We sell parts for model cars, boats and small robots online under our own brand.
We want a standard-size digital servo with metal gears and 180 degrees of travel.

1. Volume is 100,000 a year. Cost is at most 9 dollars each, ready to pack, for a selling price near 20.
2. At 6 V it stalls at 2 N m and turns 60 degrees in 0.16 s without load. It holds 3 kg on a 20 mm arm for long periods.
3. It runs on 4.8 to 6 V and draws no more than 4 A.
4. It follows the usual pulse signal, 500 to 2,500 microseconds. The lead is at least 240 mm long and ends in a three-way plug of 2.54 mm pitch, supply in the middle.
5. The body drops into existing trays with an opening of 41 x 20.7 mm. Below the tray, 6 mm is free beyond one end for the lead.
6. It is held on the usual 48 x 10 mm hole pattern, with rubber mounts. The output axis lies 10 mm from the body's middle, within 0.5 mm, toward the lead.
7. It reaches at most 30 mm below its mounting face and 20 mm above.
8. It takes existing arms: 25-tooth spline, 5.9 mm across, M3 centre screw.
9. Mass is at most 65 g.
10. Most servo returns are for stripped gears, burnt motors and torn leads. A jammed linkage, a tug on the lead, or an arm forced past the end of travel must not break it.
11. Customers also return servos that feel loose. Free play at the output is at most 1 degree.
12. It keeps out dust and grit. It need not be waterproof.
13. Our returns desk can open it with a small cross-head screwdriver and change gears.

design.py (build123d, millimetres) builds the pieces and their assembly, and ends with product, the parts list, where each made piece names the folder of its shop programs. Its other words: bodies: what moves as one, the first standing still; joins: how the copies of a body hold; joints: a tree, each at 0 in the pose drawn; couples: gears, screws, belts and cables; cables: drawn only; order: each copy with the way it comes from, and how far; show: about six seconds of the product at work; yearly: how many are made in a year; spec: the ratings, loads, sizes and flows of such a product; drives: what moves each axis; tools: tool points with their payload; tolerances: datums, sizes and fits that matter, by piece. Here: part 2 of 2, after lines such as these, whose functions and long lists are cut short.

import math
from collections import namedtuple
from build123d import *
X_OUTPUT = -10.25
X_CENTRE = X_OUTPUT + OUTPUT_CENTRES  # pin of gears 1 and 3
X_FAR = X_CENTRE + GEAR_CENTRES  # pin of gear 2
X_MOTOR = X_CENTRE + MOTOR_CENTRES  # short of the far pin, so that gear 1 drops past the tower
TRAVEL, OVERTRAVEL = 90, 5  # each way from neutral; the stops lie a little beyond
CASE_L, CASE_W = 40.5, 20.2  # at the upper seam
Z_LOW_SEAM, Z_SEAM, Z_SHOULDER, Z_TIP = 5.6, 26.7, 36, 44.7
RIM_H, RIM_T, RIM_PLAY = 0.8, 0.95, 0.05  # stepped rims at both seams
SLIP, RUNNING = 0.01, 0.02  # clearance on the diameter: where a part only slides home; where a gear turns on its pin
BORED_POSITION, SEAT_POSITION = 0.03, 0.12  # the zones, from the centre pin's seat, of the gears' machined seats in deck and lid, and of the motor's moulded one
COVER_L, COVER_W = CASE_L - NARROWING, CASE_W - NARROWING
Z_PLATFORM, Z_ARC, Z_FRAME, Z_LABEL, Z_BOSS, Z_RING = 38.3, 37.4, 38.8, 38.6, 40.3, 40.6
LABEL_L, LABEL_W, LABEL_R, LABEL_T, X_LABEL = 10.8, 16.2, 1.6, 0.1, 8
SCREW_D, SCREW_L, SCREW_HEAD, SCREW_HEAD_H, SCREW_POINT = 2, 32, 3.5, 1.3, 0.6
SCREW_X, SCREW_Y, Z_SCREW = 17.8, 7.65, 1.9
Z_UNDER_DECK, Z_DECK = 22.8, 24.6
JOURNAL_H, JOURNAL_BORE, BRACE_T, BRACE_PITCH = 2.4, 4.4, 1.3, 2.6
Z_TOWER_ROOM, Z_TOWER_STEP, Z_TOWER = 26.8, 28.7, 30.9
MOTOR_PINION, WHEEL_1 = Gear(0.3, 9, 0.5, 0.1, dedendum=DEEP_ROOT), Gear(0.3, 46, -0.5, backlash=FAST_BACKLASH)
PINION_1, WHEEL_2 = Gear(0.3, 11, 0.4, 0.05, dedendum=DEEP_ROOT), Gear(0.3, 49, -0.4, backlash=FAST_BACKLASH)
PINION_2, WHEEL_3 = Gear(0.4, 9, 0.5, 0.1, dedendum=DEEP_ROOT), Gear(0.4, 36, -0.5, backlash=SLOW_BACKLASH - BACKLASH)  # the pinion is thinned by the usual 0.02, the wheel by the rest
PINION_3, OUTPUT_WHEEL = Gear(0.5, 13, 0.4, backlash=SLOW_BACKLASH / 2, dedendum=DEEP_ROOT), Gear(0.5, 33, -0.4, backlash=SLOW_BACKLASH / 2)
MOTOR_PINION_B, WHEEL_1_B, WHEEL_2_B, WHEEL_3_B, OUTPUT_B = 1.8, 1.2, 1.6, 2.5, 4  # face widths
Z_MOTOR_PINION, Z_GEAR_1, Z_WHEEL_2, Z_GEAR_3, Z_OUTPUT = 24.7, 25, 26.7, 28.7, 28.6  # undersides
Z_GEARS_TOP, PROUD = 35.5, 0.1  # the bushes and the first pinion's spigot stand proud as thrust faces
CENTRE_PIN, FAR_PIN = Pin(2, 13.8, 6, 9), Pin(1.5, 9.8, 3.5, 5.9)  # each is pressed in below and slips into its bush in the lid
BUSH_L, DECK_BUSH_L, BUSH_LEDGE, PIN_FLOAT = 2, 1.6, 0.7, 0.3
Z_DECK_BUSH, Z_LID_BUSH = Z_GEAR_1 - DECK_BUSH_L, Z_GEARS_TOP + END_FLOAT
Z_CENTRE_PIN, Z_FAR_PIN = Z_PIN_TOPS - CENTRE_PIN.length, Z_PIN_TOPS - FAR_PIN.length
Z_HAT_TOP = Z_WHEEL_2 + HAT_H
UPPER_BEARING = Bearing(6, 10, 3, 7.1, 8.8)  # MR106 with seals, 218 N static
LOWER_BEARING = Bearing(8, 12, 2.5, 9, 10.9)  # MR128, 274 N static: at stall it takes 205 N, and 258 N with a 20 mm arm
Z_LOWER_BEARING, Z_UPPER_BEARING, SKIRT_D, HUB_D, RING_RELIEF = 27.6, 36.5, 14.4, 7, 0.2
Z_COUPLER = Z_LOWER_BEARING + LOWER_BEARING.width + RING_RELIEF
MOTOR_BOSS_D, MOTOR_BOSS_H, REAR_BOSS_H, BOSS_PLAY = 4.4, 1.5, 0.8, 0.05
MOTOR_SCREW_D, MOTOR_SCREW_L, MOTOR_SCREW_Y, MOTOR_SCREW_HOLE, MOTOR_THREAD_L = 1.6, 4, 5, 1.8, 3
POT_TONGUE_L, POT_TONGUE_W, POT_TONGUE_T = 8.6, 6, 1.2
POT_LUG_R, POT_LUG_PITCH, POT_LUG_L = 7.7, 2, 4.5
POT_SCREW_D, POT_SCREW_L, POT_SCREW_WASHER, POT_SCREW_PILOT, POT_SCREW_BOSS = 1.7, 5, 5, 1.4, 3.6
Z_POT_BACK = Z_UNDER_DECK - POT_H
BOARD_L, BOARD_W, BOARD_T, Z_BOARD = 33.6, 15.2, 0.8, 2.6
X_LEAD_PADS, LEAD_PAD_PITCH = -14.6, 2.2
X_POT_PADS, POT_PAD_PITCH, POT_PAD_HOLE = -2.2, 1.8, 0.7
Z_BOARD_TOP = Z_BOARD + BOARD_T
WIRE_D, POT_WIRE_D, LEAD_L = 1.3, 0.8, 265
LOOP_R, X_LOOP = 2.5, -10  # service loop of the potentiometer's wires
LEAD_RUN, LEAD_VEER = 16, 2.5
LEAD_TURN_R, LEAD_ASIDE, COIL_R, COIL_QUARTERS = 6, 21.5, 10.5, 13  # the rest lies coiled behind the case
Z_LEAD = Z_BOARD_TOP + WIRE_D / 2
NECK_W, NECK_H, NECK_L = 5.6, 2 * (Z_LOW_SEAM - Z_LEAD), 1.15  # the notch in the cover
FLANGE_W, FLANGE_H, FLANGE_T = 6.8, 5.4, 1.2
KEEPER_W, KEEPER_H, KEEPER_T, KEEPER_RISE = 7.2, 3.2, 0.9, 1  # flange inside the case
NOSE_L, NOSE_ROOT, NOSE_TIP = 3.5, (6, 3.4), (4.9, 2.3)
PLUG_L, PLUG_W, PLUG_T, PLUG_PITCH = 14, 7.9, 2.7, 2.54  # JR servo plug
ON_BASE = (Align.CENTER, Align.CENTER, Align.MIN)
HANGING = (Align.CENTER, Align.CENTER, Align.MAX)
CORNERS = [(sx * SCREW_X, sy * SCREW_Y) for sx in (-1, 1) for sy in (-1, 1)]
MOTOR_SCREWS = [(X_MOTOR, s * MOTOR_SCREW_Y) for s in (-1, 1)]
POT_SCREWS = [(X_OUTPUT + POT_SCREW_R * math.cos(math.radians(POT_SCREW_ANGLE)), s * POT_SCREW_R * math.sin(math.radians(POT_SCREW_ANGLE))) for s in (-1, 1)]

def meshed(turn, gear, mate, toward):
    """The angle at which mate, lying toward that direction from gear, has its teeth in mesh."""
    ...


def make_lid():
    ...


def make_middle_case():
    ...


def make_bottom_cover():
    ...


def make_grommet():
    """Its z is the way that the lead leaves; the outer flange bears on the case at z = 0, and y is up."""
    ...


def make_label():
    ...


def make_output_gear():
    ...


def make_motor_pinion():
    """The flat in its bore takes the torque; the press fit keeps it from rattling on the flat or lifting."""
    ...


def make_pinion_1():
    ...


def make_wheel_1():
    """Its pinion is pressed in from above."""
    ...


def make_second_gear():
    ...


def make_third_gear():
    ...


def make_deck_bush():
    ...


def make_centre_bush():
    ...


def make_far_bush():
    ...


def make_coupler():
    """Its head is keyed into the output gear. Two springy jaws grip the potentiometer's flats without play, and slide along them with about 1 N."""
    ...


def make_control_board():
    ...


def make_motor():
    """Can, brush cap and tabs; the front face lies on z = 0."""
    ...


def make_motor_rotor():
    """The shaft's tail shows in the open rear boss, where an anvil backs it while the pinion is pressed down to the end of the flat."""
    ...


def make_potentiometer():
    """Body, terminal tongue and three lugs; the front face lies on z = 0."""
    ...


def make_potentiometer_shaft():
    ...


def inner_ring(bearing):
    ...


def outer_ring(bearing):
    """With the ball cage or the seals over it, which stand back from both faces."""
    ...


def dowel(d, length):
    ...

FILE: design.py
def pan_screw(d, length, head_d, head_h, point, washer_d=0):
    """Cross-recessed pan head on z = 0, shank toward -z."""
    with BuildPart() as screw:
        Cylinder(head_d / 2, head_h, align=ON_BASE)
        fillet(screw.edges().group_by(Axis.Z)[-1], head_h / 2)
        if washer_d:
            Cylinder(washer_d / 2, head_h / 3, align=ON_BASE)
        Cylinder(d / 2, length - point, align=HANGING)
        with Locations((0, 0, point - length)):
            Cone(max(d / 2 - point / 2, d / 10), d / 2, point, align=HANGING)
        for plane in (Plane.XZ, Plane.YZ):
            with BuildSketch(plane):
                Polygon((-d / 2, head_h), (-d / 8, head_h / 4), (d / 8, head_h / 4), (d / 2, head_h), align=None)
            extrude(amount=d / 9, both=True, mode=Mode.SUBTRACT)
    return screw.part


def make_plug():
    """Three-way socket housing; the wires enter at x = 0, and two bevels key it."""
    with BuildPart() as plug:
        Box(PLUG_L, PLUG_W, PLUG_T, align=(Align.MIN, Align.CENTER, Align.MIN))
        chamfer(plug.edges().filter_by(Axis.X).group_by(Axis.Z)[-1], 0.6)
        with Locations(*[(0, k * PLUG_PITCH, PLUG_T / 2) for k in (-1, 0, 1)]):
            Box(2, 1.7, 1.7, mode=Mode.SUBTRACT)
        with Locations(*[(PLUG_L, k * PLUG_PITCH, PLUG_T / 2) for k in (-1, 0, 1)]):
            Box(PLUG_L, 0.9, 0.9, mode=Mode.SUBTRACT)
        with Locations(*[(PLUG_L / 2 - 2, k * PLUG_PITCH, PLUG_T) for k in (-1, 0, 1)]):  # latch windows
            Box(3, 1.4, 0.8, mode=Mode.SUBTRACT)
    return plug.part


# ---------------------------------------------------------------- wiring
X_NOSE = -COVER_L / 2 - FLANGE_T - NOSE_L
X_COIL = X_NOSE - LEAD_RUN - LEAD_TURN_R + COIL_R
Z_COIL = WIRE_D / 2 + COIL_QUARTERS / 4 * WIRE_D
LEAD_TAIL = LEAD_L - LEAD_RUN - (LEAD_ASIDE - LEAD_VEER - LEAD_TURN_R) - math.pi / 2 * (LEAD_TURN_R + COIL_QUARTERS * COIL_R)
X_PLUG, Y_PLUG = X_COIL + LEAD_TAIL, LEAD_ASIDE + COIL_R


def lead_wire(k):
    """One wire of the ribbon, k places from its middle: from its pad through the grommet and round the coil to the plug."""
    y, r = k * WIRE_D, COIL_R - k * WIRE_D
    way = [([X_LEAD_PADS + 1, k * LEAD_PAD_PITCH, Z_LEAD], [-1, 0, 0]),
           ([-COVER_L / 2 + NECK_L + KEEPER_T, y, Z_LEAD], [-1, 0, 0]),
           ([X_NOSE, y, Z_LEAD], [-1, 0, 0]),
           ([X_NOSE - LEAD_RUN, y + LEAD_VEER, Z_COIL], [-1, 0, 0]),
           ([X_COIL - r, LEAD_VEER + LEAD_TURN_R, Z_COIL], [0, 1, 0])]
    for step in range(2 * COIL_QUARTERS + 1):
        angle = math.pi - step * math.pi / 4
        z = Z_COIL - WIRE_D * step / 8
        way.append(([X_COIL + r * math.cos(angle), LEAD_ASIDE + r * math.sin(angle), z], [math.sin(angle), -math.cos(angle), 0]))
    way.append(([X_PLUG + 1, Y_PLUG - k * PLUG_PITCH, PLUG_T / 2], [1, 0, 0]))
    return [["case", place, heading] for place, heading in way]


def pot_wire(k):
    """From a lug of the potentiometer to its hole in the board, in a loop long enough to solder the board outside the case."""
    x_lug, x_pad, y = X_OUTPUT + POT_LUG_R, X_POT_PADS + k * POT_PAD_PITCH, k * POT_LUG_PITCH
    z_lug, down, back, on = Z_UNDER_DECK - POT_TONGUE_T - POT_LUG_L, [0, 0, -1], [-1, 0, 0], [1, 0, 0]
    way = [([x_lug, y, z_lug], down),
           ([x_lug - LOOP_R, y, z_lug - LOOP_R], back),
           ([X_LOOP, y, z_lug - LOOP_R], back),
           ([X_LOOP - LOOP_R, y, z_lug - 2 * LOOP_R], down),
           ([X_LOOP, y, z_lug - 3 * LOOP_R], on),
           ([x_pad - LOOP_R, k * POT_WIRE_D, z_lug - 3 * LOOP_R], on),
           ([x_pad, k * POT_WIRE_D, z_lug - 4 * LOOP_R], down),
           ([x_pad, 0, Z_BOARD_TOP], down)]
    return [["case", place, heading] for place, heading in way]


# ---------------------------------------------------------------- assembly
TURN_3 = meshed(0, OUTPUT_WHEEL, PINION_3, 0)
TURN_2 = meshed(TURN_3, WHEEL_3, PINION_2, 0)
TURN_1 = meshed(TURN_2, WHEEL_2, PINION_1, 180)
TURN_MOTOR = meshed(TURN_1, WHEEL_1, MOTOR_PINION, 0)
FLIP = Rotation(180, 0, 0)


def on_axis(x, z, turn=0):
    return Location((x, 0, z), (0, 0, turn))


if __name__ == "__main__":
    case_screw = pan_screw(SCREW_D, SCREW_L, SCREW_HEAD, SCREW_HEAD_H, SCREW_POINT)
    motor_screw = pan_screw(MOTOR_SCREW_D, MOTOR_SCREW_L, 3.2, 1.3, 0.2)
    pot_screw = pan_screw(POT_SCREW_D, POT_SCREW_L, 3.2, 1.4, SCREW_POINT, POT_SCREW_WASHER)
    assembly = Compound(children=[
        Location((0, 0, 0)) * make_middle_case(),  # Middle case-1
        Location((0, 0, 0)) * make_lid(),  # Lid-1
        Location((0, 0, 0)) * make_bottom_cover(),  # Bottom cover-1
        *[Location((x, y, Z_SCREW)) * FLIP * case_screw for x, y in CORNERS],  # Case screw
        Location((X_LABEL, 0, Z_LABEL)) * make_label(),  # Label-1
        Location(Plane((-COVER_L / 2, 0, Z_LEAD), x_dir=(0, -1, 0), z_dir=(-1, 0, 0))) * make_grommet(),  # Grommet-1
        on_axis(X_OUTPUT, Z_OUTPUT) * make_output_gear(),  # Output gear-1
        on_axis(X_OUTPUT, Z_COUPLER) * make_coupler(),  # Coupler-1
        on_axis(X_OUTPUT, Z_UPPER_BEARING) * inner_ring(UPPER_BEARING),  # Bearing inner ring-1
        on_axis(X_OUTPUT, Z_UPPER_BEARING) * outer_ring(UPPER_BEARING),  # Bearing outer ring-1
        on_axis(X_OUTPUT, Z_LOWER_BEARING) * inner_ring(LOWER_BEARING),  # Lower bearing inner ring-1
        on_axis(X_OUTPUT, Z_LOWER_BEARING) * outer_ring(LOWER_BEARING),  # Lower bearing outer ring-1
        on_axis(X_CENTRE, Z_GEARS_TOP, TURN_3) * FLIP * make_third_gear(),  # Third gear-1
        on_axis(X_FAR, Z_WHEEL_2, TURN_2) * make_second_gear(),  # Second gear-1
        on_axis(X_CENTRE, Z_GEAR_1, TURN_1) * make_pinion_1(),  # First pinion-1
        on_axis(X_CENTRE, Z_GEAR_1 + PROUD, TURN_1) * make_wheel_1(),  # First wheel-1
        on_axis(X_MOTOR, Z_MOTOR_PINION, TURN_MOTOR) * make_motor_pinion(),  # Motor pinion-1
        on_axis(X_CENTRE, Z_CENTRE_PIN) * dowel(CENTRE_PIN.d, CENTRE_PIN.length),  # Centre pin-1
        on_axis(X_FAR, Z_FAR_PIN) * dowel(FAR_PIN.d, FAR_PIN.length),  # Far pin-1
        on_axis(X_CENTRE, Z_DECK_BUSH) * make_deck_bush(),  # Deck bush-1
        on_axis(X_CENTRE, Z_LID_BUSH) * make_centre_bush(),  # Centre bush-1
        on_axis(X_FAR, Z_LID_BUSH) * make_far_bush(),  # Far bush-1
        on_axis(X_MOTOR, Z_UNDER_DECK) * make_motor(),  # Motor-1
        on_axis(X_MOTOR, Z_UNDER_DECK, TURN_MOTOR) * make_motor_rotor(),  # Motor rotor-1
        *[Location((x, y, Z_DECK)) * motor_screw for x, y in MOTOR_SCREWS],  # Motor screw
        on_axis(X_OUTPUT, Z_UNDER_DECK) * make_potentiometer(),  # Potentiometer-1
        on_axis(X_OUTPUT, Z_UNDER_DECK) * make_potentiometer_shaft(),  # Potentiometer shaft-1
        *[Location((x, y, Z_POT_BACK)) * FLIP * pot_screw for x, y in POT_SCREWS],  # Potentiometer screw
        Location((0, 0, Z_BOARD)) * make_control_board(),  # Control board-1
        Location((X_PLUG, Y_PLUG, 0)) * make_plug(),  # Plug-1
    ])

UP, DOWN = [0, 0, 1], [0, 0, -1]
CASE_BLACK = "#22262b plastic"
MOTOR = "brushed DC motor 17 x 18, iron core, 6 V, 16200 rpm, 1.65 ohm, 12 mN m at 3.6 A stall, shaft 1.5 h5 with a flat"
POTENTIOMETER = "servo potentiometer 13 mm, 5k linear, 220 degrees, flatted shaft 2.5"
MR106, MR128 = "sealed ball bearing MR106-2RS, 6 x 10 x 3", "ball bearing MR128, 8 x 12 x 2.5"
GEAR_STEEL = "case-hardening steel 16MnCr5"
CASE_RESIN = "PA6-GF30"  # for the two mouldings that carry the gear pins, the stops and the hot motor

product = {
    "name": "Standard digital metal-gear servo, 180 degrees",
    "yearly": 100000,
    "pieces": {
        "Middle case": {"folder": "middle_case", "material": CASE_RESIN, "finish": CASE_BLACK},
        "Lid": {"folder": "lid", "material": CASE_RESIN, "finish": CASE_BLACK},
        "Bottom cover": {"folder": "bottom_cover", "material": "ABS", "finish": CASE_BLACK},
        "Grommet": {"folder": "grommet", "material": "TPE", "finish": "black rubber"},
        "Label": {"folder": "label", "material": "PET", "finish": "#f5503c plastic"},
        "Output gear": {"folder": "output_gear", "material": GEAR_STEEL, "finish": "nickel"},
        "Third gear": {"folder": "third_gear", "material": GEAR_STEEL, "finish": "steel"},
        "Second gear": {"folder": "second_gear", "material": GEAR_STEEL, "finish": "steel"},
        "First pinion": {"folder": "first_pinion", "material": GEAR_STEEL, "finish": "steel"},
        "First wheel": {"folder": "first_wheel", "material": "brass C360", "finish": "brass"},
        "Motor pinion": {"folder": "motor_pinion", "material": "brass C360", "finish": "brass"},
        "Deck bush": {"folder": "deck_bush", "material": "brass C360", "finish": "brass"},
        "Centre bush": {"folder": "centre_bush", "material": "brass C360", "finish": "brass"},
        "Far bush": {"folder": "far_bush", "material": "brass C360", "finish": "brass"},
        "Coupler": {"folder": "coupler", "material": "acetal (POM)", "finish": "white plastic"},
        "Control board": {"folder": "control_board", "material": "FR4", "finish": "green"},
        "Motor": {"bought": MOTOR, "material": "steel", "finish": "zinc steel", "grams": 13,
                  "threads": [{"male": False, "d": MOTOR_SCREW_D, "pitch": 0.35, "from": [0, s * MOTOR_SCREW_Y, 0], "to": [0, s * MOTOR_SCREW_Y, -MOTOR_THREAD_L]} for s in (-1, 1)]},
        "Motor rotor": {"bought": MOTOR, "material": "steel", "finish": "steel", "grams": 5},
        "Potentiometer": {"bought": POTENTIOMETER, "material": "steel", "finish": "zinc steel", "grams": 1.4},
        "Potentiometer shaft": {"bought": POTENTIOMETER, "material": "brass", "finish": "brass", "grams": 0.5},
        "Bearing inner ring": {"bought": MR106, "material": "bearing steel 100Cr6", "finish": "steel", "grams": 0.25},
        "Bearing outer ring": {"bought": MR106, "material": "bearing steel 100Cr6", "finish": "steel", "grams": 0.45},
        "Lower bearing inner ring": {"bought": MR128, "material": "bearing steel 100Cr6", "finish": "steel", "grams": 0.25},
        "Lower bearing outer ring": {"bought": MR128, "material": "bearing steel 100Cr6", "finish": "steel", "grams": 0.5},
        "Centre pin": {"bought": "hardened, ground needle roller 2 x 13.8, DIN 5402, sort 0/-2", "material": "bearing steel 100Cr6", "finish": "ground steel", "grams": 0.34},
        "Far pin": {"bought": "hardened, ground needle roller 1.5 x 9.8, DIN 5402", "material": "bearing steel 100Cr6", "finish": "ground steel", "grams": 0.14},
        "Case screw": {"bought": "cross-recessed pan-head tapping screw for plastics 2 x 32, head 3.5 x 1.3", "material": "steel", "finish": "blackened steel", "grams": 0.75,
                       "threads": [{"male": True, "d": SCREW_D, "pitch": -0.6, "from": [0, 0, 8 - SCREW_L], "to": [0, 0, -SCREW_L]}]},
        "Motor screw": {"bought": "ISO7045 M1.6x4"},  # locked by a nylon patch on the thread, which is not drawn
        "Potentiometer screw": {"bought": "cross-recessed washer-head tapping screw for plastics 1.7 x 5", "material": "steel", "finish": "zinc steel", "grams": 0.18,
                                "threads": [{"male": True, "d": POT_SCREW_D, "pitch": -0.6, "from": [0, 0, 0], "to": [0, 0, -POT_SCREW_L]}]},
        "Plug": {"bought": "JR servo plug, 3 crimp contacts at 2.54, 6 V, 3 A lasting, 5 A for seconds", "material": "nylon", "finish": "black plastic", "grams": 0.5},
    },
    "bodies": {
        "case": ["Middle case-1", "Lower bearing inner ring-1"],
        "output": ["Output gear-1", "Coupler-1", "Potentiometer shaft-1", "Bearing inner ring-1", "Lower bearing outer ring-1"],
        "third gear": ["Third gear-1"],
        "second gear": ["Second gear-1"],
        "first gear": ["First pinion-1", "First wheel-1"],
        "rotor": ["Motor rotor-1", "Motor pinion-1"],
    },
    "joins": [
        ["First pinion-1", "First wheel-1", "press"],
        ["Motor pinion-1", "Motor rotor-1", "press"],
        ["Coupler-1", "Output gear-1", "press"],  # the potentiometer's shaft is only keyed to it, and is free along the axis
        ["Lower bearing outer ring-1", "Output gear-1", "press"],  # its inner ring slides on the deck's boss, so that it lifts out with the gear
        ["Bearing outer ring-1", "Lid-1", "press"],
        ["Centre pin-1", "Deck bush-1", "press"],
        ["Deck bush-1", "Middle case-1", "press"],
        ["Far pin-1", "Middle case-1", "press"],
        ["Centre bush-1", "Lid-1", "press"],
        ["Far bush-1", "Lid-1", "press"],
        ["Control board-1", "Motor-1", "solder"],
        ["Label-1", "Lid-1", "glue"],
    ],
    "joints": [
        {"name": "output", "type": "hinge", "on": "case", "moves": "output", "at": [X_OUTPUT, 0, Z_UPPER_BEARING], "axis": UP, "range": [-TRAVEL, TRAVEL]},
        {"name": "third gear", "type": "hinge", "on": "case", "moves": "third gear", "at": [X_CENTRE, 0, Z_GEAR_3], "axis": UP},
        {"name": "second gear", "type": "hinge", "on": "case", "moves": "second gear", "at": [X_FAR, 0, Z_HAT_TOP], "axis": UP},
        {"name": "first gear", "type": "hinge", "on": "case", "moves": "first gear", "at": [X_CENTRE, 0, Z_GEAR_1], "axis": UP},
        {"name": "rotor", "type": "hinge", "on": "case", "moves": "rotor", "at": [X_MOTOR, 0, Z_UNDER_DECK], "axis": UP},
    ],
    "couples": [  # teeth, pins and thrust faces run in grease, which is not drawn
        {"follows": "third gear", "drive": "output", "ratio": -OUTPUT_WHEEL.teeth / PINION_3.teeth, "between": ["Third gear-1", "Output gear-1"]},
        {"follows": "second gear", "drive": "third gear", "ratio": -WHEEL_3.teeth / PINION_2.teeth, "between": ["Second gear-1", "Third gear-1"]},
        {"follows": "first gear", "drive": "second gear", "ratio": -WHEEL_2.teeth / PINION_1.teeth, "between": ["First pinion-1", "Second gear-1"]},
        {"follows": "rotor", "drive": "first gear", "ratio": -WHEEL_1.teeth / MOTOR_PINION.teeth, "between": ["Motor pinion-1", "First wheel-1"]},
    ],
    "drives": [{"joint": "output", "by": ["Motor-1", "Motor rotor-1"], "rated": 0.6, "peak": 1.99, "speed": 375, "brake": False}],
    "tools": [{"on": "Output gear-1", "at": [X_OUTPUT, 0, Z_TIP], "payload_kg": 3}],  # on a 20 mm arm, which the user fits

    # Supply: 4.8 to 6 V from the receiver, 3.5 A at stall, by the plug and the red and brown 22 AWG wires to J1.
    # Logic: 3.3 V, 15 mA, from regulator U2 to controller U1 and the potentiometer.
    # Motor: H-bridge Q1, Q2, Q4 and Q5, 10 A; its two tabs are soldered into the board at M1.
    # Potentiometer: three wires to J2, the wiper to U1's converter. Command pulse: orange wire to U1's timer.
    # U1's program, which compares pulse and wiper and keeps the output within its range, is not included
    # There is no current or heat sensor: that program has to back the drive off when the wiper stands still under full drive for 2 s.
    # In a reversal it has to limit the drive by the wiper's speed, so that drive and back-EMF together stay under 6.6 V.
    # There is no brake and no stop input: cutting the supply stops it.
    "cables": [
        *[{"d": WIRE_D, "finish": finish, "through": lead_wire(k)} for k, finish in ((-1, "#3a2420 plastic"), (0, "#e0202a plastic"), (1, "#ff8a1e plastic"))],
        *[{"d": POT_WIRE_D, "finish": finish, "through": pot_wire(k)} for k, finish in ((-1, "black plastic"), (0, "white plastic"), (1, "red plastic"))],
    ],
    "order": [
        {"put": ["Middle case-1"]},
        {"group": "centre pin", "steps": [{"put": ["Deck bush-1"]}, {"put": ["Centre pin-1"], "from": UP, "travel": 4}]},  # pressed to its height over the bush, against a depth stop
        {"put": ["@centre pin"], "from": UP, "travel": 10},
        {"put": ["Far pin-1"], "from": UP, "travel": 6},
        {"group": "motor", "steps": [{"put": ["Motor-1", "Motor rotor-1"]}, {"put": ["Motor pinion-1"], "from": UP, "travel": 4}]},
        {"put": ["@motor"], "from": DOWN, "travel": 25},
        {"put": ["Motor screw-1", "Motor screw-2"], "from": UP, "travel": 14},
        {"group": "first gear", "steps": [{"put": ["First wheel-1"]}, {"put": ["First pinion-1"], "from": UP, "travel": 4}]},
        {"put": ["@first gear"], "from": UP, "travel": 14},
        {"put": ["Potentiometer-1", "Potentiometer shaft-1"], "from": DOWN, "travel": 32},
        {"put": ["Potentiometer screw-1", "Potentiometer screw-2"], "from": DOWN, "travel": 22},
        {"put": ["Control board-1"], "from": DOWN, "travel": 12},  # wired first, with the grommet threaded on the lead
        {"put": ["Grommet-1"], "from": DOWN, "travel": 8},
        {"put": ["Plug-1"], "from": UP, "travel": 10},
        {"put": ["Second gear-1"], "from": UP, "travel": 14},
        {"group": "output", "steps": [
            {"put": ["Output gear-1"]},
            {"put": ["Coupler-1"], "from": DOWN, "travel": 8},
            {"put": ["Lower bearing inner ring-1", "Lower bearing outer ring-1"], "from": DOWN, "travel": 8}]},  # pressed by its outer ring
        {"put": ["@output"], "from": UP, "travel": 12},  # potentiometer centred by its flats, stop lug toward the lead
        {"put": ["Third gear-1"], "from": UP, "travel": 18},
        {"group": "lid", "steps": [
            {"put": ["Lid-1"]},
            {"put": ["Centre bush-1", "Far bush-1"], "from": DOWN, "travel": 14},
            {"put": ["Bearing inner ring-1", "Bearing outer ring-1"], "from": DOWN, "travel": 15}]},
        {"put": ["@lid"], "from": UP, "travel": 20},
        {"put": ["Bottom cover-1"], "from": DOWN, "travel": 10},
        {"put": [f"Case screw-{n}" for n in (1, 2, 3, 4)], "from": DOWN, "travel": 35},
        {"put": ["Label-1"], "from": UP, "travel": 8},
    ],
    "show": [
        {"move": {"output": TRAVEL}, "seconds": 1.2},
        {"move": {"output": -TRAVEL}, "seconds": 2},
        {"move": {"output": TRAVEL / 2}, "seconds": 1.4},
        {"move": {"output": -TRAVEL / 3}, "seconds": 0.8},
        {"move": {"output": 0}, "seconds": 0.6},
    ],
    "tolerances": {
        "Middle case": {"datums": [[0, (CASE_W - RIM_T) / 2, Z_SEAM], [X_CENTRE, 0, Z_DECK_BUSH + DECK_BUSH_L / 2], [X_FAR, 0, Z_TOWER_STEP]],
                        "features": [{"at": at, "position": zone} for at, zone in (
                            ([X_OUTPUT, (LOWER_BEARING.bore - SLIP) / 2, Z_LOWER_BEARING + JOURNAL_H / 2], BORED_POSITION),
                            ([X_MOTOR, 0, Z_UNDER_DECK + MOTOR_BOSS_H / 2], SEAT_POSITION), ([X_FAR, 0, Z_TOWER_STEP], BORED_POSITION))]},
        "Lid": {"datums": [[0, (CASE_W - RIM_T) / 2, Z_SEAM], [X_CENTRE, 0, Z_LID_BUSH + BUSH_L / 2], [X_FAR, 0, Z_LID_BUSH + BUSH_L / 2]],
                "features": [{"at": at, "position": BORED_POSITION} for at in ([X_OUTPUT, 0, Z_UPPER_BEARING + UPPER_BEARING.width / 2], [X_FAR, 0, Z_LID_BUSH + BUSH_L / 2])]},
        "Motor pinion": {"features": [{"at": [0, 0, MOTOR_PINION_B / 2], "size": "H7"}]},
    },
    "spec": {"grams": 58, "volts": 6, "watts": 21, "size": [None, None, Z_TIP],  # grams without the wires and the parts on the board
             "loads": [{"joint": "output", "newton_metres": 1.99}]},
}
